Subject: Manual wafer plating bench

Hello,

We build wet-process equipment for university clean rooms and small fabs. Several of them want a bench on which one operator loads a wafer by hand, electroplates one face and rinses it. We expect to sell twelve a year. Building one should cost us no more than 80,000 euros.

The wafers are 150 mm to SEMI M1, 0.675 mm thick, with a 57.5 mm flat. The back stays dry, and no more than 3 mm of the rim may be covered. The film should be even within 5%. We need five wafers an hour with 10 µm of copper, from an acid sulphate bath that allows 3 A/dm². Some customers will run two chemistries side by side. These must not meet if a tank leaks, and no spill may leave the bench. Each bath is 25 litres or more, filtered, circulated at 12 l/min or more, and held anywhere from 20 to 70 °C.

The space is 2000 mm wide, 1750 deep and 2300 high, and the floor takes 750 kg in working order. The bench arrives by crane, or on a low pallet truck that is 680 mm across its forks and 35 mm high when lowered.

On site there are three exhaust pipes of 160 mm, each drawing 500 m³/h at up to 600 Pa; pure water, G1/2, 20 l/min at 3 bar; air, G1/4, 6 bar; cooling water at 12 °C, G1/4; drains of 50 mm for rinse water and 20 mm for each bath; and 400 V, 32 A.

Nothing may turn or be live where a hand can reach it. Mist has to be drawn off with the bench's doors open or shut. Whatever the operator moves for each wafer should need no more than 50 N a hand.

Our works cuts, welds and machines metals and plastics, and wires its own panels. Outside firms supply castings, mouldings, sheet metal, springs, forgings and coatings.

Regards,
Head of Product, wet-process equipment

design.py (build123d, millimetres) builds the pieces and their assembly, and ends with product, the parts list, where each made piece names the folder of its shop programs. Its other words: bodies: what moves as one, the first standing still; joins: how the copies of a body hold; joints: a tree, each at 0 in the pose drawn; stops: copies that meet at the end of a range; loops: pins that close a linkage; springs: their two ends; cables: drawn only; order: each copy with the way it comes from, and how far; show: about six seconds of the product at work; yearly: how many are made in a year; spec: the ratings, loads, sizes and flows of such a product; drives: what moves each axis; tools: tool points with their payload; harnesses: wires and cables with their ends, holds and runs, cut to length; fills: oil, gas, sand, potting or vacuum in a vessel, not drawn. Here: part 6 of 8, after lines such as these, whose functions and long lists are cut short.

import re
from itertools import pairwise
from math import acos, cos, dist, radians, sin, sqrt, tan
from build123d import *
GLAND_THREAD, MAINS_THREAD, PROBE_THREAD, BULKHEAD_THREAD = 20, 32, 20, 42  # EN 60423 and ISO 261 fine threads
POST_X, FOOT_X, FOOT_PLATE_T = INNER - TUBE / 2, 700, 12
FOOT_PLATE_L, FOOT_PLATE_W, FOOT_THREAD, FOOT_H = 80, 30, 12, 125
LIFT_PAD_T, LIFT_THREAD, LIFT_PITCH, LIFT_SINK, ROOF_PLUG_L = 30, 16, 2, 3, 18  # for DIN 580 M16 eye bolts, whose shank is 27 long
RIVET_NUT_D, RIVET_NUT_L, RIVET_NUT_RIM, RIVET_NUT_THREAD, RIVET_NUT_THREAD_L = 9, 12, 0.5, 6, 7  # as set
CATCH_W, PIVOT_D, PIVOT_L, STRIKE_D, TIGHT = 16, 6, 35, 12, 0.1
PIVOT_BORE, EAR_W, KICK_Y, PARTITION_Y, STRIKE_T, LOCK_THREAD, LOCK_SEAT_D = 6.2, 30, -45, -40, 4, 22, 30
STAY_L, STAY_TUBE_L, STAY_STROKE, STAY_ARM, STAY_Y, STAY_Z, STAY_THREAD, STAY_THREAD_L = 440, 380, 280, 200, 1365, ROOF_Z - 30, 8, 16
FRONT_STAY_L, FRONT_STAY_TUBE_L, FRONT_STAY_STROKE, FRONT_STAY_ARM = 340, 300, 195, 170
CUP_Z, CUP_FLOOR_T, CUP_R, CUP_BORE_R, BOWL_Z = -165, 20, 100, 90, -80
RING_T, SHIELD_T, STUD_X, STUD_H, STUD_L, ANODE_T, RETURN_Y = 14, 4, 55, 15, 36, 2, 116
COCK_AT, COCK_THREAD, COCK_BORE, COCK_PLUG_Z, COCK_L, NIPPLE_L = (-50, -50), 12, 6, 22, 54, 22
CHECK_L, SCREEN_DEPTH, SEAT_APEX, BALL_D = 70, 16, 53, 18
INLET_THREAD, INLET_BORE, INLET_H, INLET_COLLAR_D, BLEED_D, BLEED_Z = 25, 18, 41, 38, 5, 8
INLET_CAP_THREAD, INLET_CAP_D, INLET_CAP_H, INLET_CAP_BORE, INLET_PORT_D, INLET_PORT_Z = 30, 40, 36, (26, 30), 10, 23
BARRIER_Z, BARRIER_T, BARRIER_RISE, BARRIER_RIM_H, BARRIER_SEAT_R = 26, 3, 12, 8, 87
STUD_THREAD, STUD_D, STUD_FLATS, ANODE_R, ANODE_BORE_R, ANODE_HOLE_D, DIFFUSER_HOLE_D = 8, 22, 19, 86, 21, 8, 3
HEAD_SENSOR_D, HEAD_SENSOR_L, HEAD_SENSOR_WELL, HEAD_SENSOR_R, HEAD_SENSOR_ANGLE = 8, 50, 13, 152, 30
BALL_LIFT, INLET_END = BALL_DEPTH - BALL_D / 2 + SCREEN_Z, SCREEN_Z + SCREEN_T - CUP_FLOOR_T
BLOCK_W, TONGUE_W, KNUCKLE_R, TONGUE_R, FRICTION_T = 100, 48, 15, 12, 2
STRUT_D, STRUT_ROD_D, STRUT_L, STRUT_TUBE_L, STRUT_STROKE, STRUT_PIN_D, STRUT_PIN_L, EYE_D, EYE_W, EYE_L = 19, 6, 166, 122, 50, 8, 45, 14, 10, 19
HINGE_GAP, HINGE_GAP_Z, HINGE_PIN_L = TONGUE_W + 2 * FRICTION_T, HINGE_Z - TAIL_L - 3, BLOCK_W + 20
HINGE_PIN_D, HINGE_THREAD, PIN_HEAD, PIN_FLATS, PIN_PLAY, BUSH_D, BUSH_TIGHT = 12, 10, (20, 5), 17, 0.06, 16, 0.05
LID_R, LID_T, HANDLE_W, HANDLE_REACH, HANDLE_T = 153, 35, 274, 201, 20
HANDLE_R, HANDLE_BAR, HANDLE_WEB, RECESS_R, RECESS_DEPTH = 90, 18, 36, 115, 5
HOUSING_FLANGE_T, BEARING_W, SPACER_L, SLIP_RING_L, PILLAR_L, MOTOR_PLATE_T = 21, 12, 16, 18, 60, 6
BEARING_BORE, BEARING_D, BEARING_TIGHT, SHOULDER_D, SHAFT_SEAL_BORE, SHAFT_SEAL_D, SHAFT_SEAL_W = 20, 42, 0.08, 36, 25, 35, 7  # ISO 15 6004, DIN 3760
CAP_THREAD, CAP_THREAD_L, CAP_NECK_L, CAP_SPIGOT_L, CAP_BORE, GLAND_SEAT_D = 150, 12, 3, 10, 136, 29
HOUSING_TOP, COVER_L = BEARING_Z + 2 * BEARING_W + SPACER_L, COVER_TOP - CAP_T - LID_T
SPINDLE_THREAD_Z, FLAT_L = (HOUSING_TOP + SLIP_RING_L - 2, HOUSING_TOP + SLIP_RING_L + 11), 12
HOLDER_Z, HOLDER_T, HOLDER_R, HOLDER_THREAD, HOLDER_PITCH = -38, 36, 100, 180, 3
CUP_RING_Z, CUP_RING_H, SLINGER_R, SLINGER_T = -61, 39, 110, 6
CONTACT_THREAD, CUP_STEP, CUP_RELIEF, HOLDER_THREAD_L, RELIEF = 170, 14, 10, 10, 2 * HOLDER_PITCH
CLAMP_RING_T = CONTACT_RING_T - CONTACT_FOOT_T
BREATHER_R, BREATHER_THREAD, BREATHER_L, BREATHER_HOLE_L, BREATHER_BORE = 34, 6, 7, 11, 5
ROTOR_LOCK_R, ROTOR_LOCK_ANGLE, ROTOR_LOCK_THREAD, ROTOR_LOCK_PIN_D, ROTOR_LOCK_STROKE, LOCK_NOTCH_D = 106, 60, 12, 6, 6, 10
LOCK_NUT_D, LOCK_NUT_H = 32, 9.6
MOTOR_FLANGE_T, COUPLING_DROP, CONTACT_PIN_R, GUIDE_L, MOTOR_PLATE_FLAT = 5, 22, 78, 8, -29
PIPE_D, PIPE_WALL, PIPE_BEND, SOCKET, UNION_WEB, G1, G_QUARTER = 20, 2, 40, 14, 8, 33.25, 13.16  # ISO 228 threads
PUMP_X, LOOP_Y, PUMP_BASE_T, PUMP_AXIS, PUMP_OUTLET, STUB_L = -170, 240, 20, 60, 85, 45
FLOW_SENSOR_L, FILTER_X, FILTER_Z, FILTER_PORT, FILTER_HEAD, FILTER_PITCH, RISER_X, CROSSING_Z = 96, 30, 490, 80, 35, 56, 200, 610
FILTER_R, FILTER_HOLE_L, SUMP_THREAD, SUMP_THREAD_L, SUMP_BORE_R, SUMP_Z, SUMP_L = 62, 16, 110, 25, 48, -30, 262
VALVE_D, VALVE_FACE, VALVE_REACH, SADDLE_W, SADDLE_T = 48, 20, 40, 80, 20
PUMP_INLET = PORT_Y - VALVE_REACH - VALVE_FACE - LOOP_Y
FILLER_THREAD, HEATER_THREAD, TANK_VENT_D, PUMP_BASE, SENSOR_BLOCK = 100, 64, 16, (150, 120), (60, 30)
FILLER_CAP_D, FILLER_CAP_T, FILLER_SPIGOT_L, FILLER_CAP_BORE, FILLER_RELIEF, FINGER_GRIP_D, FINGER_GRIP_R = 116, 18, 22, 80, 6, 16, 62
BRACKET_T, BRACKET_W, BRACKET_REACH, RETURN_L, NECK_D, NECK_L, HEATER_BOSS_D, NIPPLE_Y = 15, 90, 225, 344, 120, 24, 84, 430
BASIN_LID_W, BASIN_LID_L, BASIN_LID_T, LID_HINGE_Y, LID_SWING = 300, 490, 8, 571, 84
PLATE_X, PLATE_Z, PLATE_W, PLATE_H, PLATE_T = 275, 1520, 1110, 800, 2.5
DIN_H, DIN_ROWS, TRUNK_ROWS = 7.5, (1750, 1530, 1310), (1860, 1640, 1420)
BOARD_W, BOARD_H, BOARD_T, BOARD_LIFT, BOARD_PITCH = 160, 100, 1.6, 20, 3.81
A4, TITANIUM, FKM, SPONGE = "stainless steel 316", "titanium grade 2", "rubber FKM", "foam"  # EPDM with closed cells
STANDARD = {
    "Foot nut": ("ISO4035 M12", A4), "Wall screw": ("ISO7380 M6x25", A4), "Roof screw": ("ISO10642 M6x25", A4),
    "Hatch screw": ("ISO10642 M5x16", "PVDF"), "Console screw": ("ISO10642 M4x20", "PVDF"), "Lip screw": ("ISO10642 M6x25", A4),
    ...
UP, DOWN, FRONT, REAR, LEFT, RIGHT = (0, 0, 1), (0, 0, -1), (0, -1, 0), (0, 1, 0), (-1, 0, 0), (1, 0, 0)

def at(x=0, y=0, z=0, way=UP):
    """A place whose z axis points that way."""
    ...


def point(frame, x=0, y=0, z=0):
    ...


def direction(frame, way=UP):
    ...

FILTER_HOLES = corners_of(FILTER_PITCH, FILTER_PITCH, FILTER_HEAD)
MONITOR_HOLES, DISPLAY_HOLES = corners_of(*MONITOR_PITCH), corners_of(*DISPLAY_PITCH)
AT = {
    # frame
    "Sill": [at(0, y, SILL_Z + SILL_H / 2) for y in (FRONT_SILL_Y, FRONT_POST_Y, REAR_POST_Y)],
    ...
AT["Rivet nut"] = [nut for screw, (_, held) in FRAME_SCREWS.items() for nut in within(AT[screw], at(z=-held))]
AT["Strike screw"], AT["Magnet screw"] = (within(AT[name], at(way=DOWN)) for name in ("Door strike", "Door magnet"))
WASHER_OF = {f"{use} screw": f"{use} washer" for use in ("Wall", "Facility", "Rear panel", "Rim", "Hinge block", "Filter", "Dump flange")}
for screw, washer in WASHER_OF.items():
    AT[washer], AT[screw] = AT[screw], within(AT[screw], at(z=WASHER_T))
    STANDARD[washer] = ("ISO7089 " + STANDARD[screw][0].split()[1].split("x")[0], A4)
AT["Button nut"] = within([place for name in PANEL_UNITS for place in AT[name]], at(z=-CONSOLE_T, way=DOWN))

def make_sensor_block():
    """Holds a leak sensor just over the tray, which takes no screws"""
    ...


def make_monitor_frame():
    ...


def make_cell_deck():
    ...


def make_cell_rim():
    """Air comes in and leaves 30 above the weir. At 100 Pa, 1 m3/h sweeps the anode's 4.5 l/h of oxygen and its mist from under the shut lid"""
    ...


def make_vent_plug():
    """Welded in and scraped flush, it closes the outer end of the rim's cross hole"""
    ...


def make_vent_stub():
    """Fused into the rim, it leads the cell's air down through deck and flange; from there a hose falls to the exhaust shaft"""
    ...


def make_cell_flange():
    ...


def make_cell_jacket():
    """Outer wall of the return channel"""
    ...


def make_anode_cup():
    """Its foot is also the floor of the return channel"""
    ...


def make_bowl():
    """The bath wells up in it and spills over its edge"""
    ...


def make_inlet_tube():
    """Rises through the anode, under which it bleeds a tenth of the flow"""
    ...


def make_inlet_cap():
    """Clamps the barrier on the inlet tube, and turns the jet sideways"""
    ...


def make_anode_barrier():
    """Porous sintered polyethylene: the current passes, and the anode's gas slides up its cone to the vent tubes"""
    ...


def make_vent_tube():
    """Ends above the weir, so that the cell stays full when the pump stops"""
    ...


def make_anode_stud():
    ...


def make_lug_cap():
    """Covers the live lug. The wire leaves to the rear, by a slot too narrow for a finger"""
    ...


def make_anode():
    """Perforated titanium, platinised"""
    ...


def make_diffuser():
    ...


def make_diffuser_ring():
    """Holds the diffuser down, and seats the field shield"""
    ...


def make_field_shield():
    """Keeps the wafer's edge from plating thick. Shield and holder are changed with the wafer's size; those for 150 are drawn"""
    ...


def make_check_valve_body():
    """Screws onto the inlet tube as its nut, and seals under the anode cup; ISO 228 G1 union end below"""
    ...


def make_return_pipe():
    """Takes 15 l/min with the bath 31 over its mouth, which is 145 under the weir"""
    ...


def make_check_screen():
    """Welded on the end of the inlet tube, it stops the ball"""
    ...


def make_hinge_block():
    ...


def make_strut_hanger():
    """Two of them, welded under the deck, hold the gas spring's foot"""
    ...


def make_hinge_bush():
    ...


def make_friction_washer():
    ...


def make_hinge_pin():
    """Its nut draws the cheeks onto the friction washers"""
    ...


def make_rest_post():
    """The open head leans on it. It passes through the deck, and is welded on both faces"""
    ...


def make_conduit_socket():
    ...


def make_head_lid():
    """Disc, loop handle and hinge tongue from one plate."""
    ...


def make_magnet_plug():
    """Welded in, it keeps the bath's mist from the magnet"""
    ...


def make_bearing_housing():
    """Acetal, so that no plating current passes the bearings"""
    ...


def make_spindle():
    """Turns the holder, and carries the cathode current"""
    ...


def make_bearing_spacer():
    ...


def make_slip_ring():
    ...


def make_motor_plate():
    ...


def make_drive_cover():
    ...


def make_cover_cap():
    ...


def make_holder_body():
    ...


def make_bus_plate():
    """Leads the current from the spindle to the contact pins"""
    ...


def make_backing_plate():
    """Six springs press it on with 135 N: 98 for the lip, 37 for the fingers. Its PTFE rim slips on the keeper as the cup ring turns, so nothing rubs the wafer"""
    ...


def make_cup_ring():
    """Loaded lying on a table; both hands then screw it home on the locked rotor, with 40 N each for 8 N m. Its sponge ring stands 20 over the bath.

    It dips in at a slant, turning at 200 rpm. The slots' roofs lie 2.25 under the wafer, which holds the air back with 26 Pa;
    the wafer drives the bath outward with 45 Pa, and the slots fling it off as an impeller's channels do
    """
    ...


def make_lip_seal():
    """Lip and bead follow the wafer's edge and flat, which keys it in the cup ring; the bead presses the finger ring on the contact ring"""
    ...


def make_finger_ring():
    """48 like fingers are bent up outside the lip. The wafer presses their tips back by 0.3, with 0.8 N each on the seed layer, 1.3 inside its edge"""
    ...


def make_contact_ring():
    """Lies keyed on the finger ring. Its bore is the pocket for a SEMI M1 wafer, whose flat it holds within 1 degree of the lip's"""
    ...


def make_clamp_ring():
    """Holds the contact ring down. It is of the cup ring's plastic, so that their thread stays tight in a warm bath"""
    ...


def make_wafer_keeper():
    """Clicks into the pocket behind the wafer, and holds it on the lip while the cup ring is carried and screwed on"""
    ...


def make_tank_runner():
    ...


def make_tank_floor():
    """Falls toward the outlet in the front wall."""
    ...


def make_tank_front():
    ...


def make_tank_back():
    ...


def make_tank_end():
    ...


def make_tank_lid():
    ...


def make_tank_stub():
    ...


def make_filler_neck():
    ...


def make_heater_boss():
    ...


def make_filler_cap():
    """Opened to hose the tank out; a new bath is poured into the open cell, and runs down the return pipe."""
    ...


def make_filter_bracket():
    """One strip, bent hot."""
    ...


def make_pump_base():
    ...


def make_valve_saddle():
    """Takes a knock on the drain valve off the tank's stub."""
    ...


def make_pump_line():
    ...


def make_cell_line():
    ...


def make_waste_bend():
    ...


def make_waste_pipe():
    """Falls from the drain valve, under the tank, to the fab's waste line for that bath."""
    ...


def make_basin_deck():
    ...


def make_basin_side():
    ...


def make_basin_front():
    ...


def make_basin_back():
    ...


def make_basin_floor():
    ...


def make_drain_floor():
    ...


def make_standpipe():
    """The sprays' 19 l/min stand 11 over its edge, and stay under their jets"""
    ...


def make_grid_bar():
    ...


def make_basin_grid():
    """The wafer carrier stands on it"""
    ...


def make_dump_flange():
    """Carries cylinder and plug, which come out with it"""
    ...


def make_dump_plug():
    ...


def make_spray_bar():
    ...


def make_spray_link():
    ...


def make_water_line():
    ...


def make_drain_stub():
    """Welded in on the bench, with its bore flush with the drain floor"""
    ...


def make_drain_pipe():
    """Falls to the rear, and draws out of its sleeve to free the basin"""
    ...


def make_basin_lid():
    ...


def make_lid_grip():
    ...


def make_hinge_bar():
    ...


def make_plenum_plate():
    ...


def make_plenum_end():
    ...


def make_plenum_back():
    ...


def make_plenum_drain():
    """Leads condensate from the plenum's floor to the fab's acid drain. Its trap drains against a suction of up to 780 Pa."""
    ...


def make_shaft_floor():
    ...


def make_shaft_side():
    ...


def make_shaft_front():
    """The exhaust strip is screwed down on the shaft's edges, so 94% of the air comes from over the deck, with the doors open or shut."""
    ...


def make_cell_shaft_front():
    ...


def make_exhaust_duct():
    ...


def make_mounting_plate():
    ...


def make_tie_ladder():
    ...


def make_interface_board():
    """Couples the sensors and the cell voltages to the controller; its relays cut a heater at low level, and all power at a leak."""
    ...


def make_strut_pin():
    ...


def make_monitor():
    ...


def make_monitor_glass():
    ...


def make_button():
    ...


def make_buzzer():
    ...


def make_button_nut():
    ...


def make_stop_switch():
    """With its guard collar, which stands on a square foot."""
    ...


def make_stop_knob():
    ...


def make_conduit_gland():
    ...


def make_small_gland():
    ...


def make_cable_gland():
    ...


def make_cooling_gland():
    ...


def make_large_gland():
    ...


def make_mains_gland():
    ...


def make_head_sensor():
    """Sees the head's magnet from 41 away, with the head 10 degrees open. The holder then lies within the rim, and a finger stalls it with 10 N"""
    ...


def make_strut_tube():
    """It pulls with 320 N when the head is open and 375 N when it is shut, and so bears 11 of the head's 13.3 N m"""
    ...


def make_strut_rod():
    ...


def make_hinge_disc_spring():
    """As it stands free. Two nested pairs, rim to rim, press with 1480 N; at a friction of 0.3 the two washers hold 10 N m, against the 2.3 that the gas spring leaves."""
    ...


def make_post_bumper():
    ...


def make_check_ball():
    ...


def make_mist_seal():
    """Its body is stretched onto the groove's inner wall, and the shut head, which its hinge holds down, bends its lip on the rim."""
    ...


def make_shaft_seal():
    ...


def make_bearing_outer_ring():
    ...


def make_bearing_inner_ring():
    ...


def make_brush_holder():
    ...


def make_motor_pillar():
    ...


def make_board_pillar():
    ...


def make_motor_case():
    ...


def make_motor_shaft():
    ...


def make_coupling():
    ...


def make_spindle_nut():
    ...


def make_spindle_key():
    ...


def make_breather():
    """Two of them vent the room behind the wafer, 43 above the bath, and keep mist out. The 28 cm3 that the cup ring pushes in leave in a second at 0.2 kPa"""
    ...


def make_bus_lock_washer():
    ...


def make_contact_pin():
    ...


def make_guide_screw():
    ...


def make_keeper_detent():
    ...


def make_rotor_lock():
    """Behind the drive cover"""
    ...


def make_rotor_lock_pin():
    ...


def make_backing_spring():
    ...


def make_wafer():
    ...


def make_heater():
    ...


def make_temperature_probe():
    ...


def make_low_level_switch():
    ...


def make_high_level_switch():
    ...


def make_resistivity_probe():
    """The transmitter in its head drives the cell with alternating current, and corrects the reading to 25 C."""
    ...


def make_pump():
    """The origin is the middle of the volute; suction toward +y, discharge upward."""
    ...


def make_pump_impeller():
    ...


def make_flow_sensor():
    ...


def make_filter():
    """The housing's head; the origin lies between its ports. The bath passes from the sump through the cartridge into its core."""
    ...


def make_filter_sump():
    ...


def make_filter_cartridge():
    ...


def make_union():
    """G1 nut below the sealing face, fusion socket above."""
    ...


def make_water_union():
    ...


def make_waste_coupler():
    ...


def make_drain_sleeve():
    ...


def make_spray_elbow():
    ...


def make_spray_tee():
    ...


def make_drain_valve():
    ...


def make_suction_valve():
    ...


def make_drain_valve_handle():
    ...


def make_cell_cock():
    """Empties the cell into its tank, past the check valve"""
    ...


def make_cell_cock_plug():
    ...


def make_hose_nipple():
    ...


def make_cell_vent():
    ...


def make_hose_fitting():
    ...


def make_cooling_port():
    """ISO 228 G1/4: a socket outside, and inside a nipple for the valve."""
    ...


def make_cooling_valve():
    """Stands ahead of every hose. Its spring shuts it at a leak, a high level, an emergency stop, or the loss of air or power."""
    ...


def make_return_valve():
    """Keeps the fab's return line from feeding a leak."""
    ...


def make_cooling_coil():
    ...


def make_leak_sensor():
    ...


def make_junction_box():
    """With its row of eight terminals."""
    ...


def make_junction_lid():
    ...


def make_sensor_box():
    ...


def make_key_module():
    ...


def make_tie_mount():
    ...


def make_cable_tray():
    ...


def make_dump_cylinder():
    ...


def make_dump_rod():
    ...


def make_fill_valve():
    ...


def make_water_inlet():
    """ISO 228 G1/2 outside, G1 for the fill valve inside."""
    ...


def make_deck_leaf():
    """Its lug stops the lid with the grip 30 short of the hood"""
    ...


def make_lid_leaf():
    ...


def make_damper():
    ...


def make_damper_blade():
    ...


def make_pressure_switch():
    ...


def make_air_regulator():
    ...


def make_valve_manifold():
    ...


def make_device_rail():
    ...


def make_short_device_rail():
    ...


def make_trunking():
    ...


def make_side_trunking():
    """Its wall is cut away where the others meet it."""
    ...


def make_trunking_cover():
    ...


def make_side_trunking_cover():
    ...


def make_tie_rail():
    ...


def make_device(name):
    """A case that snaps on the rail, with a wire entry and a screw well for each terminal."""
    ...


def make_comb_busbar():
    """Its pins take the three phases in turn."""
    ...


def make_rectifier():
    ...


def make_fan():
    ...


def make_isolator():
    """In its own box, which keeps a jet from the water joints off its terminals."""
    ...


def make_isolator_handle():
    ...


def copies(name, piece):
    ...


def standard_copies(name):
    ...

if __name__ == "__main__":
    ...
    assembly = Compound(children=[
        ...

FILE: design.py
        *copies("Black button", make_button()),  # Black button
        *copies("White button", make_button()),  # White button
        *copies("Yellow button", make_button()),  # Yellow button
        *copies("Green button", make_button()),  # Green button
        *copies("Buzzer", make_buzzer()),  # Buzzer
        *copies("Stop switch", make_stop_switch()),  # Stop switch
        *copies("Stop knob", make_stop_knob()),  # Stop knob
        *copies("Monitor frame", make_monitor_frame()),  # Monitor frame
        *copies("Monitor", make_monitor()),  # Monitor
        *copies("Monitor glass", make_monitor_glass()),  # Monitor glass
        *standard_copies("Monitor screw"),  # Monitor screw
        *copies("Cell deck", make_cell_deck()),  # Cell deck
        *copies("Cell rim", make_cell_rim()),  # Cell rim
        *copies("Cell flange", make_cell_flange()),  # Cell flange
        *standard_copies("Rim O-ring"),  # Rim O-ring
        *standard_copies("Rim screw"),  # Rim screw
        *copies("Cell jacket", make_cell_jacket()),  # Cell jacket
        *copies("Anode cup", make_anode_cup()),  # Anode cup
        *copies("Bowl", make_bowl()),  # Bowl
        *copies("Inlet tube", make_inlet_tube()),  # Inlet tube
        *standard_copies("Inlet O-ring"),  # Inlet O-ring
        *copies("Anode stud", make_anode_stud()),  # Anode stud
        *standard_copies("Stud O-ring"),  # Stud O-ring
        *standard_copies("Stud washer"),  # Stud washer
        *standard_copies("Stud nut"),  # Stud nut
        *standard_copies("Lug nut"),  # Lug nut
        *copies("Lug cap", make_lug_cap()),  # Lug cap
        *copies("Anode", make_anode()),  # Anode
        *standard_copies("Anode screw"),  # Anode screw
        *copies("Anode barrier", make_anode_barrier()),  # Anode barrier
        *copies("Inlet cap", make_inlet_cap()),  # Inlet cap
        *copies("Vent tube", make_vent_tube()),  # Vent tube
        *copies("Diffuser", make_diffuser()),  # Diffuser
        *copies("Diffuser ring", make_diffuser_ring()),  # Diffuser ring
        *standard_copies("Diffuser screw"),  # Diffuser screw
        *copies("Field shield", make_field_shield()),  # Field shield
        *copies("Check valve body", make_check_valve_body()),  # Check valve body
        *standard_copies("Check O-ring"),  # Check O-ring
        *copies("Cell vent", make_cell_vent()),  # Cell vent
        *copies("Vent stub", make_vent_stub()),  # Vent stub
        *copies("Vent plug", make_vent_plug()),  # Vent plug
        *copies("Plenum nipple", make_hose_fitting()),  # Plenum nipple
        *copies("Check screen", make_check_screen()),  # Check screen
        *copies("Check ball", make_check_ball()),  # Check ball
        *copies("Return pipe", make_return_pipe()),  # Return pipe
        *copies("Hinge block", make_hinge_block()),  # Hinge block
        *standard_copies("Hinge block screw"),  # Hinge block screw
        *copies("Hinge bush", make_hinge_bush()),  # Hinge bush
        *copies("Friction washer", make_friction_washer()),  # Friction washer
        *copies("Hinge pin", make_hinge_pin()),  # Hinge pin
        *standard_copies("Hinge washer"),  # Hinge washer
        *copies("Hinge disc spring", make_hinge_disc_spring()),  # Hinge disc spring
        *standard_copies("Hinge nut"),  # Hinge nut
        *copies("Strut hanger", make_strut_hanger()),  # Strut hanger
        *copies("Strut tube", make_strut_tube()),  # Strut tube
        *copies("Strut rod", make_strut_rod()),  # Strut rod
        *copies("Strut pin", make_strut_pin()),  # Strut pin
        *copies("Head sensor", make_head_sensor()),  # Head sensor
        *copies("Rest post", make_rest_post()),  # Rest post
        *copies("Post bumper", make_post_bumper()),  # Post bumper
        *copies("Conduit socket", make_conduit_socket()),  # Conduit socket
        *copies("Deck gland", make_conduit_gland()),  # Deck gland
        *copies("Head lid", make_head_lid()),  # Head lid
        *copies("Mist seal", make_mist_seal()),  # Mist seal
        *standard_copies("Head magnet"),  # Head magnet
        *copies("Magnet plug", make_magnet_plug()),  # Magnet plug
        *copies("Shaft seal", make_shaft_seal()),  # Shaft seal
        *copies("Bearing housing", make_bearing_housing()),  # Bearing housing
        *standard_copies("Housing screw"),  # Housing screw
        *standard_copies("Housing O-ring"),  # Housing O-ring
        *copies("Bearing outer ring", make_bearing_outer_ring()),  # Bearing outer ring
        *copies("Bearing inner ring", make_bearing_inner_ring()),  # Bearing inner ring
        *copies("Brush holder", make_brush_holder()),  # Brush holder
        *standard_copies("Brush screw"),  # Brush screw
        *copies("Motor pillar", make_motor_pillar()),  # Motor pillar
        *copies("Motor plate", make_motor_plate()),  # Motor plate
        *standard_copies("Motor plate screw"),  # Motor plate screw
        *copies("Motor case", make_motor_case()),  # Motor case
        *copies("Motor shaft", make_motor_shaft()),  # Motor shaft
        *standard_copies("Motor screw"),  # Motor screw
        *copies("Drive cover", make_drive_cover()),  # Drive cover
        *standard_copies("Cover O-ring"),  # Cover O-ring
        *standard_copies("Cover screw"),  # Cover screw
        *copies("Cover cap", make_cover_cap()),  # Cover cap
        *standard_copies("Cap O-ring"),  # Cap O-ring
        *copies("Head gland", make_conduit_gland()),  # Head gland
        *copies("Spindle", make_spindle()),  # Spindle
        *copies("Bearing spacer", make_bearing_spacer()),  # Bearing spacer
        *copies("Slip ring", make_slip_ring()),  # Slip ring
        *copies("Spindle nut", make_spindle_nut()),  # Spindle nut
        *copies("Coupling", make_coupling()),  # Coupling
        *copies("Spindle key", make_spindle_key()),  # Spindle key
        *copies("Holder body", make_holder_body()),  # Holder body
        *standard_copies("Hub O-ring"),  # Hub O-ring
        *copies("Breather", make_breather()),  # Breather
        *copies("Bus plate", make_bus_plate()),  # Bus plate
        *copies("Bus lock washer", make_bus_lock_washer()),  # Bus lock washer
        *standard_copies("Bus screw"),  # Bus screw
        *copies("Contact pin", make_contact_pin()),  # Contact pin
        *copies("Guide screw", make_guide_screw()),  # Guide screw
        *copies("Backing spring", make_backing_spring()),  # Backing spring
        *copies("Backing plate", make_backing_plate()),  # Backing plate
        *copies("Cup ring", make_cup_ring()),  # Cup ring
        *standard_copies("Cup O-ring"),  # Cup O-ring
        *copies("Lip seal", make_lip_seal()),  # Lip seal
        *copies("Finger ring", make_finger_ring()),  # Finger ring
        *copies("Contact ring", make_contact_ring()),  # Contact ring
        *copies("Clamp ring", make_clamp_ring()),  # Clamp ring
        *copies("Wafer keeper", make_wafer_keeper()),  # Wafer keeper
        *copies("Keeper detent", make_keeper_detent()),  # Keeper detent
        *copies("Rotor lock", make_rotor_lock()),  # Rotor lock
        *copies("Rotor lock pin", make_rotor_lock_pin()),  # Rotor lock pin
        *copies("Wafer", make_wafer()),  # Wafer
        *copies("Tank runner", make_tank_runner()),  # Tank runner
        *copies("Tank floor", make_tank_floor()),  # Tank floor
        *copies("Tank front", make_tank_front()),  # Tank front
        *copies("Tank back", make_tank_back()),  # Tank back
        *copies("Tank end", make_tank_end()),  # Tank end
        *copies("Tank lid", make_tank_lid()),  # Tank lid
        *copies("Tank stub", make_tank_stub()),  # Tank stub
        *copies("Filler cap", make_filler_cap()),  # Filler cap
        *copies("Filler neck", make_filler_neck()),  # Filler neck
        *copies("Heater boss", make_heater_boss()),  # Heater boss
        *copies("Heater", make_heater()),  # Heater
        *copies("Temperature probe", make_temperature_probe()),  # Temperature probe
        *copies("Low level switch", make_low_level_switch()),  # Low level switch
        *copies("High level switch", make_high_level_switch()),  # High level switch
        *copies("Filter bracket", make_filter_bracket()),  # Filter bracket
        *copies("Pump base", make_pump_base()),  # Pump base
        *copies("Pump", make_pump()),  # Pump
        *copies("Pump impeller", make_pump_impeller()),  # Pump impeller
        *standard_copies("Pump screw"),  # Pump screw
        *copies("Flow sensor", make_flow_sensor()),  # Flow sensor
        *copies("Pump line", make_pump_line()),  # Pump line
        *copies("Filter", make_filter()),  # Filter
        *copies("Filter sump", make_filter_sump()),  # Filter sump
        *copies("Filter cartridge", make_filter_cartridge()),  # Filter cartridge
        *standard_copies("Sump O-ring"),  # Sump O-ring
        *standard_copies("Filter screw"),  # Filter screw
        *copies("Cell line", make_cell_line()),  # Cell line
        *copies("Tank union", make_union()),  # Tank union
        *copies("Sensor union", make_union()),  # Sensor union
        *copies("Filter inlet union", make_union()),  # Filter inlet union
        *copies("Filter outlet union", make_union()),  # Filter outlet union
        *copies("Cell union", make_union()),  # Cell union
        *copies("Drain valve", make_drain_valve()),  # Drain valve
        *copies("Drain valve handle", make_drain_valve_handle()),  # Drain valve handle
        *copies("Valve saddle", make_valve_saddle()),  # Valve saddle
        *copies("Suction valve", make_suction_valve()),  # Suction valve
        *copies("Suction valve handle", make_drain_valve_handle()),  # Suction valve handle
        *copies("Waste bend", make_waste_bend()),  # Waste bend
        *copies("Waste coupler", make_waste_coupler()),  # Waste coupler
        *copies("Waste pipe", make_waste_pipe()),  # Waste pipe
        *copies("Cooling coil", make_cooling_coil()),  # Cooling coil
        *copies("Cooling port", make_cooling_port()),  # Cooling port
        *copies("Cooling valve", make_cooling_valve()),  # Cooling valve
        *copies("Return valve", make_return_valve()),  # Return valve
        *copies("Cooling gland", make_cooling_gland()),  # Cooling gland
        *copies("Cell cock", make_cell_cock()),  # Cell cock
        *copies("Cell cock plug", make_cell_cock_plug()),  # Cell cock plug
        *copies("Hose nipple", make_hose_nipple()),  # Hose nipple
        *copies("Sensor block", make_sensor_block()),  # Sensor block
        *copies("Leak sensor", make_leak_sensor()),  # Leak sensor
        *standard_copies("Leak sensor screw"),  # Leak sensor screw
        *copies("Junction box", make_junction_box()),  # Junction box
        *standard_copies("Junction box screw"),  # Junction box screw
        *copies("Junction gland", make_cable_gland()),  # Junction gland
        *copies("Large junction gland", make_large_gland()),  # Large junction gland
        *copies("Junction lid", make_junction_lid()),  # Junction lid
        *standard_copies("Junction lid screw"),  # Junction lid screw
        *copies("Sensor box", make_sensor_box()),  # Sensor box
        *standard_copies("Sensor box screw"),  # Sensor box screw
        *copies("Basin deck", make_basin_deck()),  # Basin deck
        *copies("Basin side", make_basin_side()),  # Basin side
        *copies("Basin front", make_basin_front()),  # Basin front
        *copies("Basin back", make_basin_back()),  # Basin back
        *copies("Basin floor", make_basin_floor()),  # Basin floor
        *copies("Drain floor", make_drain_floor()),  # Drain floor
        *copies("Standpipe", make_standpipe()),  # Standpipe
        *copies("Grid bar", make_grid_bar()),  # Grid bar
        *copies("Basin grid", make_basin_grid()),  # Basin grid
        *copies("Resistivity probe", make_resistivity_probe()),  # Resistivity probe
        *copies("Dump flange", make_dump_flange()),  # Dump flange
        *standard_copies("Dump flange O-ring"),  # Dump flange O-ring
        *standard_copies("Dump flange screw"),  # Dump flange screw
        *standard_copies("Stem O-ring"),  # Stem O-ring
        *copies("Dump cylinder", make_dump_cylinder()),  # Dump cylinder
        *copies("Dump rod", make_dump_rod()),  # Dump rod
        *standard_copies("Cylinder screw"),  # Cylinder screw
        *copies("Dump plug", make_dump_plug()),  # Dump plug
        *standard_copies("Plug O-ring"),  # Plug O-ring
        *copies("Spray bar", make_spray_bar()),  # Spray bar
        *copies("Spray elbow", make_spray_elbow()),  # Spray elbow
        *copies("Spray tee", make_spray_tee()),  # Spray tee
        *copies("Spray link", make_spray_link()),  # Spray link
        *copies("Water union", make_water_union()),  # Water union
        *copies("Water line", make_water_line()),  # Water line
        *copies("Valve union", make_union()),  # Valve union
        *copies("Fill valve", make_fill_valve()),  # Fill valve
        *copies("Water inlet", make_water_inlet()),  # Water inlet
        *copies("Drain pipe", make_drain_pipe()),  # Drain pipe
        *copies("Drain stub", make_drain_stub()),  # Drain stub
        *copies("Drain sleeve", make_drain_sleeve()),  # Drain sleeve
        *copies("Basin lid", make_basin_lid()),  # Basin lid
        *copies("Lid grip", make_lid_grip()),  # Lid grip
        *standard_copies("Grip screw"),  # Grip screw
        *copies("Hinge bar", make_hinge_bar()),  # Hinge bar
        *copies("Deck leaf", make_deck_leaf()),  # Deck leaf
        *copies("Lid leaf", make_lid_leaf()),  # Lid leaf
        *standard_copies("Deck leaf screw"),  # Deck leaf screw
        *standard_copies("Lid leaf screw"),  # Lid leaf screw
        *copies("Plenum plate", make_plenum_plate()),  # Plenum plate
        *copies("Plenum end", make_plenum_end()),  # Plenum end
        *copies("Plenum back", make_plenum_back()),  # Plenum back
        *copies("Damper", make_damper()),  # Damper
        *copies("Damper blade", make_damper_blade()),  # Damper blade
        *copies("Exhaust duct", make_exhaust_duct()),  # Exhaust duct
        *copies("Plenum drain", make_plenum_drain()),  # Plenum drain
        *copies("Shaft floor", make_shaft_floor()),  # Shaft floor
        *copies("Shaft side", make_shaft_side()),  # Shaft side
        *copies("Shaft front", make_shaft_front()),  # Shaft front
        *copies("Cell shaft front", make_cell_shaft_front()),  # Cell shaft front
        *copies("Pressure switch", make_pressure_switch()),  # Pressure switch
        *standard_copies("Pressure switch screw"),  # Pressure switch screw
        *copies("Air regulator", make_air_regulator()),  # Air regulator
        *copies("Valve manifold", make_valve_manifold()),  # Valve manifold
        *standard_copies("Air unit screw"),  # Air unit screw
        *copies("Mounting plate", make_mounting_plate()),  # Mounting plate
        *standard_copies("Plate screw"),  # Plate screw
        *copies("Device rail", make_device_rail()),  # Device rail
        *copies("Short device rail", make_short_device_rail()),  # Short device rail
        *standard_copies("Rail screw"),  # Rail screw
        *copies("Trunking", make_trunking()),  # Trunking
        *copies("Side trunking", make_side_trunking()),  # Side trunking
        *copies("Trunking cover", make_trunking_cover()),  # Trunking cover
        *copies("Side trunking cover", make_side_trunking_cover()),  # Side trunking cover
        *standard_copies("Trunking screw"),  # Trunking screw
        *copies("Residual current breaker", make_device("Residual current breaker")),  # Residual current breaker
        *copies("Breaker", make_device("Breaker")),  # Breaker
        *copies("Contactor", make_device("Contactor")),  # Contactor
        *copies("Power supply", make_device("Power supply")),  # Power supply
        *copies("Safety relay", make_device("Safety relay")),  # Safety relay
        *copies("Solid state relay", make_device("Solid state relay")),  # Solid state relay
        *copies("Pump controller", make_device("Pump controller")),  # Pump controller
        *copies("Temperature limiter", make_device("Temperature limiter")),  # Temperature limiter
        *copies("Controller", make_device("Controller")),  # Controller
        *copies("Signal module", make_device("Signal module")),  # Signal module
        *copies("Network switch", make_device("Network switch")),  # Network switch
        *copies("Terminal strip", make_device("Terminal strip")),  # Terminal strip
        *copies("Control breaker", make_device("Control breaker")),  # Control breaker
        *copies("Load terminals", make_device("Load terminals")),  # Load terminals
        *copies("Feed terminals", make_device("Feed terminals")),  # Feed terminals
        *copies("Comb busbar", make_comb_busbar()),  # Comb busbar
        *standard_copies("Terminal screw"),  # Terminal screw
        *copies("Tie rail", make_tie_rail()),  # Tie rail
        *standard_copies("Tie rail screw"),  # Tie rail screw
        *copies("Tie ladder", make_tie_ladder()),  # Tie ladder
        *standard_copies("Ladder screw"),  # Ladder screw
        *copies("Interface board", make_interface_board()),  # Interface board
        *copies("Board pillar", make_board_pillar()),  # Board pillar
        *standard_copies("Board screw"),  # Board screw
        *standard_copies("Earth stud"),  # Earth stud
        *standard_copies("Earth nut"),  # Earth nut
        *standard_copies("Earth screw"),  # Earth screw
        *copies("Rectifier", make_rectifier()),  # Rectifier
        *standard_copies("Rectifier screw"),  # Rectifier screw
        *copies("Fan", make_fan()),  # Fan
        *standard_copies("Fan screw"),  # Fan screw
        *copies("Isolator", make_isolator()),  # Isolator
        *copies("Isolator handle", make_isolator_handle()),  # Isolator handle
        *standard_copies("Isolator screw"),  # Isolator screw
        *copies("Mains gland", make_mains_gland()),  # Mains gland
        *copies("Bay gland", make_cable_gland()),  # Bay gland
        *copies("Floor gland", make_cable_gland()),  # Floor gland
        *copies("Console gland", make_small_gland()),  # Console gland
        *copies("Signal gland", make_small_gland()),  # Signal gland
        *copies("Plating gland", make_large_gland()),  # Plating gland
        *copies("Tie mount", make_tie_mount()),  # Tie mount
        *copies("Cable tray", make_cable_tray()),  # Cable tray
        *standard_copies("Tray screw"),  # Tray screw
        *copies("Key module", make_key_module()),  # Key module
        *standard_copies("Key module screw"),  # Key module screw
        *standard_copies("Wall washer"),  # Wall washer
        *standard_copies("Facility washer"),  # Facility washer
        *standard_copies("Rear panel washer"),  # Rear panel washer
        *standard_copies("Rim washer"),  # Rim washer
        *standard_copies("Hinge block washer"),  # Hinge block washer
        *standard_copies("Filter washer"),  # Filter washer
        *standard_copies("Dump flange washer"),  # Dump flange washer
        *copies("Button nut", make_button_nut()),  # Button nut
    ])

# ---------------------------------------------------------------- the product's lists
WHITE, BLACK, GREY, STEEL = "white plastic", "black plastic", "light grey plastic", "stainless steel"
SIDES, FRONT_DOORS = ("left", "right"), ("Outer door-1", "Middle door-1", "Outer door-2")


def made(material, finish, *names, **more):
    return {name: {"folder": name.lower().replace(" ", "_"), "material": material, "finish": finish, **more} for name in names}


def bought(what, material, finish, grams, *names, **more):
    return {name: {"bought": what, "material": material, "finish": finish, "grams": grams, **more} for name in names}


def thread(male, d, pitch, z0, z1, places=(Location(),)):
    return [{"male": male, "d": d, "pitch": pitch, "from": point(place, z=z0), "to": point(place, z=z1)} for place in places]


def g1(male, z0, z1, *ways):
    return thread(male, G1, 2.309, z0, z1, [at(way=way) for way in ways or (UP,)])


def every(*names, side=None):
    """All copies of these pieces, or those of the left (0) or right (1) station."""
    found = []
    for name in names:
        if name not in AT:
            found.append(name)
            continue
        count = len(AT[name])
        found += [f"{name}-{k + 1}" for k in (range(count) if side is None else range(side * count // 2, (side + 1) * count // 2))]
    return found


def place_of(copy):
    name, _, number = copy.rpartition("-")
    return AT[name][int(number) - 1]


def paired(how, first, *others):
    """Joins the copies of first to those of each other piece, shared out in their order."""
    joins = []
    for other in others:
        a, b = every(first), every(other)
        count = max(len(a), len(b))
        joins += [[a[k * len(a) // count], b[k * len(b) // count], how] for k in range(count)]
    return joins


def crossed(how, firsts, others):
    return [[a, b, how] for a in firsts for b in others]


def put(way, travel, *names, side=None):
    """A step for each piece, all from one way."""
    return [{"put": every(name, side=side), "from": list(way), "travel": travel} for name in names]


def fit(*names, side=None, travel=60, way=UP):
    """Steps in which each copy comes in along its own axis."""
    steps = []
    for name in names:
        ways = {}
        steps += fit(WASHER_OF[name], side=side) if name in WASHER_OF else []
        for copy in every(name, side=side):
            ways.setdefault(tuple(direction(place_of(copy), way)), []).append(copy)
        steps += [{"put": group, "from": list(axis), "travel": travel} for axis, group in ways.items()]
    return steps


def lead(names, *moves):
    """One step with several moves, from the place outward."""
    return [{"put": names, "path": [list(move) for move in moves]}]


def group(name, steps):
    return [{"group": name, "steps": steps}]


def joint(name, kind, on, frame, axis=UP, **more):
    return {"name": name, "type": kind, "on": on, "moves": name, "at": point(frame), "axis": direction(frame, axis), **more}


def rail_under(device):
    x, _, z = point(place_of(device))
    return f"Short device rail-{1 + (x > PLATE_X)}" if z == DIN_ROWS[1] else f"Device rail-{1 + (z < DIN_ROWS[1])}"


def stop(name, value, *between):
    return {"joint": name, "at": value, "between": list(between)}


LOOKS = {A4: STEEL, "PVDF": WHITE, "PEEK": "#cbbfa6 plastic", FKM: "black rubber", SPONGE: "black rubber", TITANIUM: "titanium"}
PUMP = "magnetic drive pump PP with motor 230 V 65 W, 2800 rpm, 15 l/min at 4 m"
MOTOR = "closed-loop stepper motor NEMA 23 with driver, 24 V 40 W, 1.1 N m"
CYLINDER = "compact air cylinder ISO 21287, bore 32, stroke 40, with two reed switches"
STOP_SWITCH = "emergency stop switch 22 mm with guard collar, latching, 2 NC"
GAS_SPRING = "stainless gas traction spring 6/19 with two eyes, stroke 50, 320 N"
TORQUE_HINGE = f"torque hinge 48 x 46, 2.5 N m, with a stop at {LID_SWING} degrees"
INDEX_PLUNGER = "sealed indexing plunger M12 x 1.5, pin 6, stroke 6, with rest position"
DOOR_STAY = "telescopic door stay 440, stroke 280, with end catch"
FRONT_DOOR_STAY = f"stainless telescopic door stay {FRONT_STAY_L}, stroke {FRONT_STAY_STROKE}, with end catch"
FILTER_HOUSING = "filter housing PP for a 10 inch cartridge, G1"
DAMPER = "butterfly damper PP d160 with detent lever"
BALL_VALVE, UNION_VALVE = "ball valve PP DN15, G1 to socket d20", "ball valve PP DN15, G1 to G1 nut with O-ring"
STOPCOCK = "stopcock PVDF DN6, M12 x 1.5 with sealing ring to push-in 8"
LOCK, ISOLATOR_SWITCH = "quarter-turn cam lock M22", "main isolator switch 400 V 32 A, 4 poles and earth terminal, enclosed IP66 with two cable glands"
PANEL_PC, TOUCH_PANEL = "panel computer 21.5 inch, 24 V 45 W", "touch display 7 inch, 24 V 8 W"

PIECES = {
    **made("mild steel S235", "light grey paint", "Sill", "Wet bearer", "Dry bearer", "Front post", "Rear post", "Long rail", "Plate rail", "Roof rail", "Side rail", "Tray rail", "Lifting arm"),
    **made("mild steel S235", "light grey paint", "Foot plate", threads=thread(False, FOOT_THREAD, 1.75, 0, FOOT_PLATE_T)),
    **made("mild steel S235", "light grey paint", "Lifting pad", threads=thread(False, LIFT_THREAD, LIFT_PITCH, 0, LIFT_PAD_T - LIFT_SINK)),
    **made("PP", WHITE, "Roof plug", threads=thread(True, LIFT_THREAD, LIFT_PITCH, -ROOF_PLUG_L, -LIFT_SINK - 2 * LIFT_PITCH)),
    **made("PP", WHITE, "Tray floor", "Rear floor", "Cabinet floor", "Splash wall", "Left wall", "Right wall", "Plinth", "Rear plinth", "Kick ledge", "Partition",
           "Soffit", "Hood front", "Roof", "Wall ledge", "Partition ledge", "Cross ledge", "Exhaust strip", "Hatch frame", "Facility panel", "Rear panel", "Mullion",
           "Outer door", "Middle door", "Rear door", "Console floor", "Console back", "Console rib", "Console rail", "Console plate", "Display frame", "Monitor frame",
           "Cell deck", "Cell rim", "Cell flange", "Cell jacket", "Anode cup", "Bowl", "Diffuser", "Vent tube", "Lug cap", "Check screen", "Return pipe",
           "Hinge block", "Strut hanger", "Rest post", "Conduit socket", "Head lid", "Magnet plug",
           "Tank runner", "Tank floor", "Tank front", "Tank back", "Tank end", "Tank lid", "Tank stub", "Filter bracket", "Pump base", "Valve saddle", "Sensor block", "Pump line", "Cell line",
           "Waste bend", "Waste pipe", "Tray drain", "Rear kerb", "Foot well", "Slot collar", "Stay block", "Stay lug", "Drain stub",
           "Basin deck", "Basin side", "Basin front", "Basin back", "Basin floor", "Drain floor", "Standpipe", "Grid bar", "Dump flange", "Dump plug",
           "Spray bar", "Spray link", "Water line", "Drain pipe", "Lid grip", "Hinge bar", "Plenum plate", "Plenum end", "Plenum back", "Exhaust duct",
           "Plenum drain", "Shaft floor", "Shaft side", "Shaft front", "Cell shaft front", "Vent stub", "Vent plug"),
    **made("PP", "#e6e6e8 plastic", "Hatch panel"),
    **made("PP", "#2f389f plastic", "Band"),
    **made("PVC", "clear blue", "Splash lip", "Basin lid"),
    **made("PVDF", WHITE, "Diffuser ring", "Field shield", "Basin grid", "Wafer keeper"),
    **made("PEEK", LOOKS["PEEK"], "Hinge bush", "Friction washer"),
    **made(TITANIUM, "titanium", "Anode", "Bus plate", "Contact ring"),
    **made(TITANIUM, "titanium", "Anode stud", threads=thread(True, STUD_THREAD, 1.25, -STUD_L, 3 - CUP_FLOOR_T)),
    **made("stainless steel 316L", STEEL, "Bearing spacer"),
    **made("stainless steel 316L", STEEL, "Spindle", threads=thread(True, BEARING_BORE, 1, *SPINDLE_THREAD_Z)),

    **made("stainless steel 316L", STEEL, "Hinge pin", threads=thread(True, HINGE_THREAD, 1.5, -HINGE_PIN_L, -BLOCK_W - 0.5)),
    **made("stainless steel 304", STEEL, "Backing spring"),
    **made("acetal (POM)", WHITE, "Bearing housing"),
    **made("phosphor bronze", "bronze", "Slip ring"),
    **made("aluminium 6061-T6", "aluminium", "Motor plate"),
    **made("rubber EPDM", "black rubber", "Lip seal"),  # 50 Shore A, with which a lip 0.5 wide bears as much as one of 0.9 with 35
    **made("PTFE", WHITE, "Backing plate"),
    **made("stainless spring steel 301", "gold", "Finger ring", flexible=True),
    **made("galvanised steel DX51D", "zinc steel", "Mounting plate", "Tie ladder"),
    **made("FR4", "green plastic", "Interface board"),
    **made("PP", WHITE, "Inlet tube", threads=thread(True, INLET_THREAD, 1.5, INLET_END, 2 - CUP_FLOOR_T)
           + thread(True, INLET_CAP_THREAD, 1.5, BARRIER_Z + BARRIER_T, INLET_H)),
    **made("PP", WHITE, "Inlet cap", threads=thread(False, INLET_CAP_THREAD, 1.5, 0, INLET_H - BARRIER_Z - 2)),
    **made("PP", WHITE, "Check valve body", threads=thread(False, INLET_THREAD, 1.5, 2.5 - SCREEN_DEPTH, 0) + g1(True, -CHECK_L, 15 - CHECK_L)),
    **made("PP", WHITE, "Drive cover", threads=thread(False, CAP_THREAD, 2, COVER_L - CAP_THREAD_L, COVER_L - CAP_NECK_L)),
    **made("PP", WHITE, "Cover cap", threads=thread(True, CAP_THREAD, 2, -CAP_SPIGOT_L, -CAP_NECK_L)),
    **made("PP", WHITE, "Filler neck", threads=thread(False, FILLER_THREAD, 4, 0, NECK_L)),
    **made("PP", WHITE, "Heater boss", threads=thread(False, HEATER_THREAD, 2, 0, NECK_L)),
    **made("PP", WHITE, "Filler cap", threads=thread(True, FILLER_THREAD, 4, -FILLER_SPIGOT_L, -FILLER_RELIEF)),
    **made("PP", WHITE, "Holder body", threads=thread(True, HOLDER_THREAD, HOLDER_PITCH, 0, HOLDER_THREAD_L)),
    **made("PVDF", WHITE, "Cup ring", threads=thread(False, HOLDER_THREAD, HOLDER_PITCH, CUP_STEP + CUP_RELIEF, CUP_RING_H - RELIEF) + thread(False, CONTACT_THREAD, 1.5, 7.5, CUP_STEP)),
    **made("PVDF", WHITE, "Clamp ring", threads=thread(True, CONTACT_THREAD, 1.5, 0, CLAMP_RING_T)),
    **{name: {"bought": size, **({"material": material, "finish": LOOKS.get(material, STEEL)} if material else {})} for name, (size, material) in STANDARD.items()},
    "Bearing outer ring": {"bought": "BEARING 6004"},
    "Bearing inner ring": {"bought": "BEARING 6004"},
    **bought("silicon wafer 150 mm with seed layer", "silicon", "#141c52 paint", 27, "Wafer"),
    **bought("levelling foot 40, M12 x 113, with hexagon socket in its stem", A4, STEEL, 180, "Levelling foot", threads=thread(True, FOOT_THREAD, 1.75, 12, FOOT_H)),
    **bought("blind rivet nut M6, knurled, small countersunk head", A4, STEEL, 3, "Rivet nut", set=True,
             threads=thread(False, RIVET_NUT_THREAD, 1, -RIVET_NUT_L, RIVET_NUT_THREAD_L - RIVET_NUT_L)),
    **bought(f"grooved pin ISO 8741 {PIVOT_D} x {PIVOT_L}", A4, STEEL, 8, "Pivot pin"),
    **bought(f"grooved pin ISO 8741 {STRUT_PIN_D} x {STRUT_PIN_L}", A4, STEEL, 18, "Strut pin"),
    **bought(GAS_SPRING, A4, STEEL, 130, "Strut tube"),
    **bought(GAS_SPRING, A4, STEEL, 30, "Strut rod"),
    **bought("thrust washer PTFE 6.4 x 14 x 2", "PTFE", WHITE, 0.5, "Door washer"),
    **bought("spacer PTFE 6.4 x 14 x 6.5", "PTFE", WHITE, 1.7, "Door spacer"),
    **bought("magnetic catch, sealed, 40 N", "PP", WHITE, 35, "Door catch"),
    **bought("strike disc 12 x 4, countersunk for M3", "stainless steel 430", STEEL, 3, "Door strike"),
    **bought("ring magnet 12 x 4, countersunk for M3", "magnet NdFeB", "nickel", 3, "Door magnet"),
    **bought(LOCK, A4, STEEL, 55, "Lock barrel", threads=thread(True, LOCK_THREAD, 1.5, -22, 0)),
    **bought(LOCK, A4, STEEL, 45, "Lock cam"),
    **bought("magnetic safety switch 24 V, 2 NC", "PBT-GF30", "red plastic", 40, "Interlock switch"),
    **bought(PANEL_PC, "aluminium 6061-T6", "#bdbdb8 paint", 6200, "Monitor", threads=thread(False, 4, 0.7, 0, 6.6, MONITOR_HOLES)),
    **bought(PANEL_PC, "glass", "#10156e paint", 480, "Monitor glass"),
    **bought(TOUCH_PANEL, "PC", "#2b2e38 plastic", 700, "Display", threads=thread(False, 3, 0.5, 0, 4.6, DISPLAY_HOLES)),
    **bought(TOUCH_PANEL, "glass", "#cfd3d8 paint", 50, "Display glass"),
    **bought("touch stylus 8 x 122 with tether", "acetal (POM)", "#c9cbe0 plastic", 8, "Stylus"),
    **bought("pen clip 8, push-in", "PA6", BLACK, 3, "Stylus clip"),
    **{name: piece for colour, look in (("Black", BLACK), ("White", "#d2d2d0 plastic"), ("Yellow", "#d6d05a plastic"), ("Green", "#1f7a4d plastic"))
       for name, piece in bought(f"push button 22 mm IP67, 24 V, {colour.lower()}", "PA6", look, 22, f"{colour} button", threads=thread(True, 22, 1, -20, 0)).items()},
    **bought("panel buzzer 22 mm, 24 V 0.5 W", "PA6", BLACK, 25, "Buzzer", threads=thread(True, 22, 1, -20, 0)),
    **bought(STOP_SWITCH, "PA6", "#f2c811 plastic", 80, "Stop switch", threads=thread(True, 22, 1, -20, 0)),
    **bought(STOP_SWITCH, "PA6", "#d6201c plastic", 20, "Stop knob"),
    **bought("knurled ring nut M22 x 1", "PA6", BLACK, 1, "Button nut", threads=thread(False, 22, 1, 0, 4)),
    **bought("conduit gland M20 x 1.5", "PVDF", WHITE, 12, "Deck gland", "Head gland", threads=thread(True, GLAND_THREAD, 1.5, -10, 0)),
    **bought("cable gland M20 x 1.5 for 3 to 6.5", "PVDF", GREY, 10, "Signal gland", "Console gland", threads=thread(True, GLAND_THREAD, 1.5, -10, 0)),
    **bought("cable gland M20 x 1.5 for 5 to 9", "PVDF", GREY, 10, "Bay gland", "Floor gland", threads=thread(True, GLAND_THREAD, 1.5, -10, 0)),
    **bought("cable gland M20 x 1.5 for 5 to 9, insert with a hole for each lead", "PVDF", GREY, 10, "Junction gland", threads=thread(True, GLAND_THREAD, 1.5, -10, 0)),
    **bought("cable gland M20 x 1.5 for 7 to 13", "PVDF", GREY, 10, "Plating gland", "Cooling gland", threads=thread(True, GLAND_THREAD, 1.5, -10, 0)),
    **bought("cable gland M20 x 1.5 for 7 to 13, insert with a hole for each lead", "PVDF", GREY, 10, "Large junction gland", threads=thread(True, GLAND_THREAD, 1.5, -10, 0)),
    **bought("cable gland M32 x 1.5", "PA6", GREY, 28, "Mains gland", threads=thread(True, MAINS_THREAD, 1.5, -10, 0)),
    **bought("magnetic safety sensor M8 x 1, two channels, switching at 1.5 mT, potted, 24 V", "PVDF", WHITE, 8, "Head sensor", threads=thread(True, HEAD_SENSOR_D, 1, -HEAD_SENSOR_L, 0)),
    **bought("disc spring DIN 2093 B20, 20 x 10.2 x 0.8, 740 N", "stainless spring steel 301", STEEL, 1.5, "Hinge disc spring", flexible=True),
    **bought("push-in bumper 15 x 8", "silicone", "white rubber", 2, "Post bumper"),
    **bought("valve ball PTFE 18", "PTFE", WHITE, 6.6, "Check ball"),
    **bought("V-ring axial lip seal VA-250", "rubber EPDM", "black rubber", 190, "Mist seal"),
    **bought("radial shaft seal 25 x 35 x 7", FKM, "black rubber", 6, "Shaft seal"),
    **bought("brush holder with sprung silver-graphite brush and leads, 25 A", "brass C360", "brass", 60, "Brush holder"),
    **bought("hexagon pillar M5 x 60, male-female", A4, STEEL, 26, "Motor pillar", threads=thread(True, 5, 0.8, -10, 0) + thread(False, 5, 0.8, PILLAR_L - 11, PILLAR_L)),
    **bought("hexagon pillar M3 x 20, male-female", "brass C360", "brass", 4, "Board pillar", threads=thread(True, 3, 0.5, -5, 0) + thread(False, 3, 0.5, BOARD_LIFT - 6.6, BOARD_LIFT)),
    **bought(MOTOR, "aluminium 6061-T6", "black paint", 900, "Motor case"),
    **bought(MOTOR, "steel C45", "steel", 20, "Motor shaft"),
    **bought("Oldham clamp coupling 25 x 26, D bores 8 and 10, insulating disc", "aluminium 6061-T6", "aluminium", 28, "Coupling"),
    **bought("slotted bearing nut with nylon locking ring GUK M20 x 1", A4, STEEL, 25, "Spindle nut", threads=thread(False, BEARING_BORE, 1, 0, LOCK_NUT_H)),
    **bought("parallel key DIN 6885 A 5 x 5 x 20", A4, STEEL, 4, "Spindle key"),
    **bought("wedge-locking washer pair DIN 25201 M6", A4, STEEL, 0.9, "Bus lock washer"),
    **bought("breather plug M6 of sintered PTFE, water-repellent, 5 l/min at 1 kPa", "PTFE", WHITE, 1, "Breather", threads=thread(True, BREATHER_THREAD, 1, -BREATHER_L, 0)),
    **bought("sprung contact pin 4, knurled, press-in, 10 A", "brass C360", "gold", 1, "Contact pin"),
    **bought("shoulder screw 5 x 8, M4, with locking patch", A4, STEEL, 4, "Guide screw", threads=thread(True, 4, 0.7, -20, -GUIDE_L)),
    **bought("ball plunger 4 x 5, knurled, press-in, 6 N", A4, STEEL, 0.4, "Keeper detent"),
    **bought(INDEX_PLUNGER, "PVDF", WHITE, 6, "Rotor lock", threads=thread(True, ROTOR_LOCK_THREAD, 1.5, RECESS_DEPTH - LID_T, 0)),
    **bought(INDEX_PLUNGER, "PEEK", WHITE, 12, "Rotor lock pin"),
    **bought("PTFE immersion heater 230 V 1000 W with thermal fuse", "PTFE", WHITE, 900, "Heater", threads=thread(True, HEATER_THREAD, 2, -15, 0)),
    **bought("Pt1000 probe, PFA sheath, M20", "PFA", WHITE, 70, "Temperature probe", threads=thread(True, PROBE_THREAD, 1.5, -12, 0)),
    **bought("float switch PP 140, 24 V, M20", "PP", GREY, 40, "Low level switch", threads=thread(True, PROBE_THREAD, 1.5, -12, 0)),
    **bought("float switch PP 65, 24 V, M20", "PP", GREY, 35, "High level switch", threads=thread(True, PROBE_THREAD, 1.5, -12, 0)),
    **bought("resistivity cell 0.01/cm with Pt1000 and head transmitter, 24 V 1 W, isolated output 4 to 20 mA, M20", "PVDF", GREY, 170, "Resistivity probe", threads=thread(True, PROBE_THREAD, 1.5, -12, 0)),
    **bought(PUMP, "PP", "dark grey plastic", 3600, "Pump", threads=g1(True, PUMP_INLET - 16, PUMP_INLET, REAR) + g1(True, PUMP_OUTLET - 16, PUMP_OUTLET)),
    **bought(PUMP, "PP", BLACK, 200, "Pump impeller"),
    **bought("vortex flow sensor 2 to 30 l/min, 24 V", "PVDF", GREY, 200, "Flow sensor", threads=g1(False, -SOCKET, 0) + g1(True, FLOW_SENSOR_L - 16, FLOW_SENSOR_L)),
    **bought("filter cartridge PP 10 inch, open at both ends, 1 um", "PP", "#f4f1e6 plastic", 150, "Filter cartridge"),
    **bought("filter cone 180 x 3 of porous PE, sintered to shape, hydrophilic, pores 20 um, 40% open", "HDPE", "#efece0 plastic", 48, "Anode barrier"),
    **bought(FILTER_HOUSING, "PP", "#dfe3e6 plastic", 600, "Filter sump", threads=thread(True, SUMP_THREAD, 3, -SUMP_THREAD_L, 0)),
    **bought(FILTER_HOUSING, "PP", "#dfe3e6 plastic", 550, "Filter",
             threads=g1(True, FILTER_PORT - 16, FILTER_PORT, LEFT, RIGHT) + thread(False, 6, 1, -FILTER_HOLE_L, 0, FILTER_HOLES) + thread(False, SUMP_THREAD, 3, SUMP_Z - SUMP_THREAD_L, SUMP_Z)),
    **bought("union end PP d20 with G1 nut and O-ring", "PP", GREY, 30, "Tank union", "Sensor union", "Filter inlet union", "Filter outlet union", "Cell union", "Valve union", threads=g1(False, -SOCKET, 0)),
    **bought("socket union PP d20", "PP", GREY, 40, "Water union"),
    **bought("socket elbow PP d20", "PP", GREY, 16, "Spray elbow"),
    **bought("socket tee PP d20", "PP", GREY, 22, "Spray tee"),
    **bought(BALL_VALVE, "PP", GREY, 100, "Drain valve", threads=g1(True, VALVE_REACH - 16, VALVE_REACH, REAR)),
    **bought(BALL_VALVE, "PP", "red plastic", 30, "Drain valve handle"),
    **bought(UNION_VALVE, "PP", GREY, 110, "Suction valve", threads=g1(True, VALVE_REACH - 16, VALVE_REACH, REAR) + g1(False, -VALVE_FACE - SOCKET, -VALVE_FACE, REAR)),
    **bought(UNION_VALVE, "PP", "red plastic", 30, "Suction valve handle"),
    **bought("socket coupler PP d20", "PP", GREY, 12, "Waste coupler"),
    **bought("socket end PP d20 with screw cap", "PP", GREY, 16, "Tray drain cap"),
    **bought("push-fit sleeve d50 EN 1451, with two lip rings", "PP", GREY, 60, "Drain sleeve"),
    **bought("ribbed push-in plug 28", "LDPE", WHITE, 3, "Well plug"),
    **bought("ribbed push-in plug 25", "LDPE", WHITE, 2, "Deck plug"),
    **bought("sponge strip 3 x 8, EPDM with closed cells, 5.8 m", SPONGE, "white rubber", 30, "Deck seal"),
    **bought(DOOR_STAY, "galvanised steel DX51D", "zinc steel", 190, "Stay tube"),
    **bought(DOOR_STAY, "galvanised steel DX51D", "zinc steel", 150, "Stay rod"),
    **bought(FRONT_DOOR_STAY, A4, STEEL, 150, "Front stay tube"),
    **bought(FRONT_DOOR_STAY, A4, STEEL, 120, "Front stay rod"),
    **bought("shoulder screw 10 x 9, M8, with locking patch", A4, STEEL, 20, "Stay pin", threads=thread(True, STAY_THREAD, 1.25, -STAY_THREAD_L, 0)),
    **bought(STOPCOCK, "PVDF", WHITE, 28, "Cell cock", threads=thread(True, COCK_THREAD, 1.5, -12, 0)),
    **bought(STOPCOCK, "PVDF", "red plastic", 6, "Cell cock plug"),
    **bought("push-in fitting PP 8, M12 x 1.5", "PP", GREY, 5, "Hose nipple", threads=thread(True, COCK_THREAD, 1.5, -10, 0)),
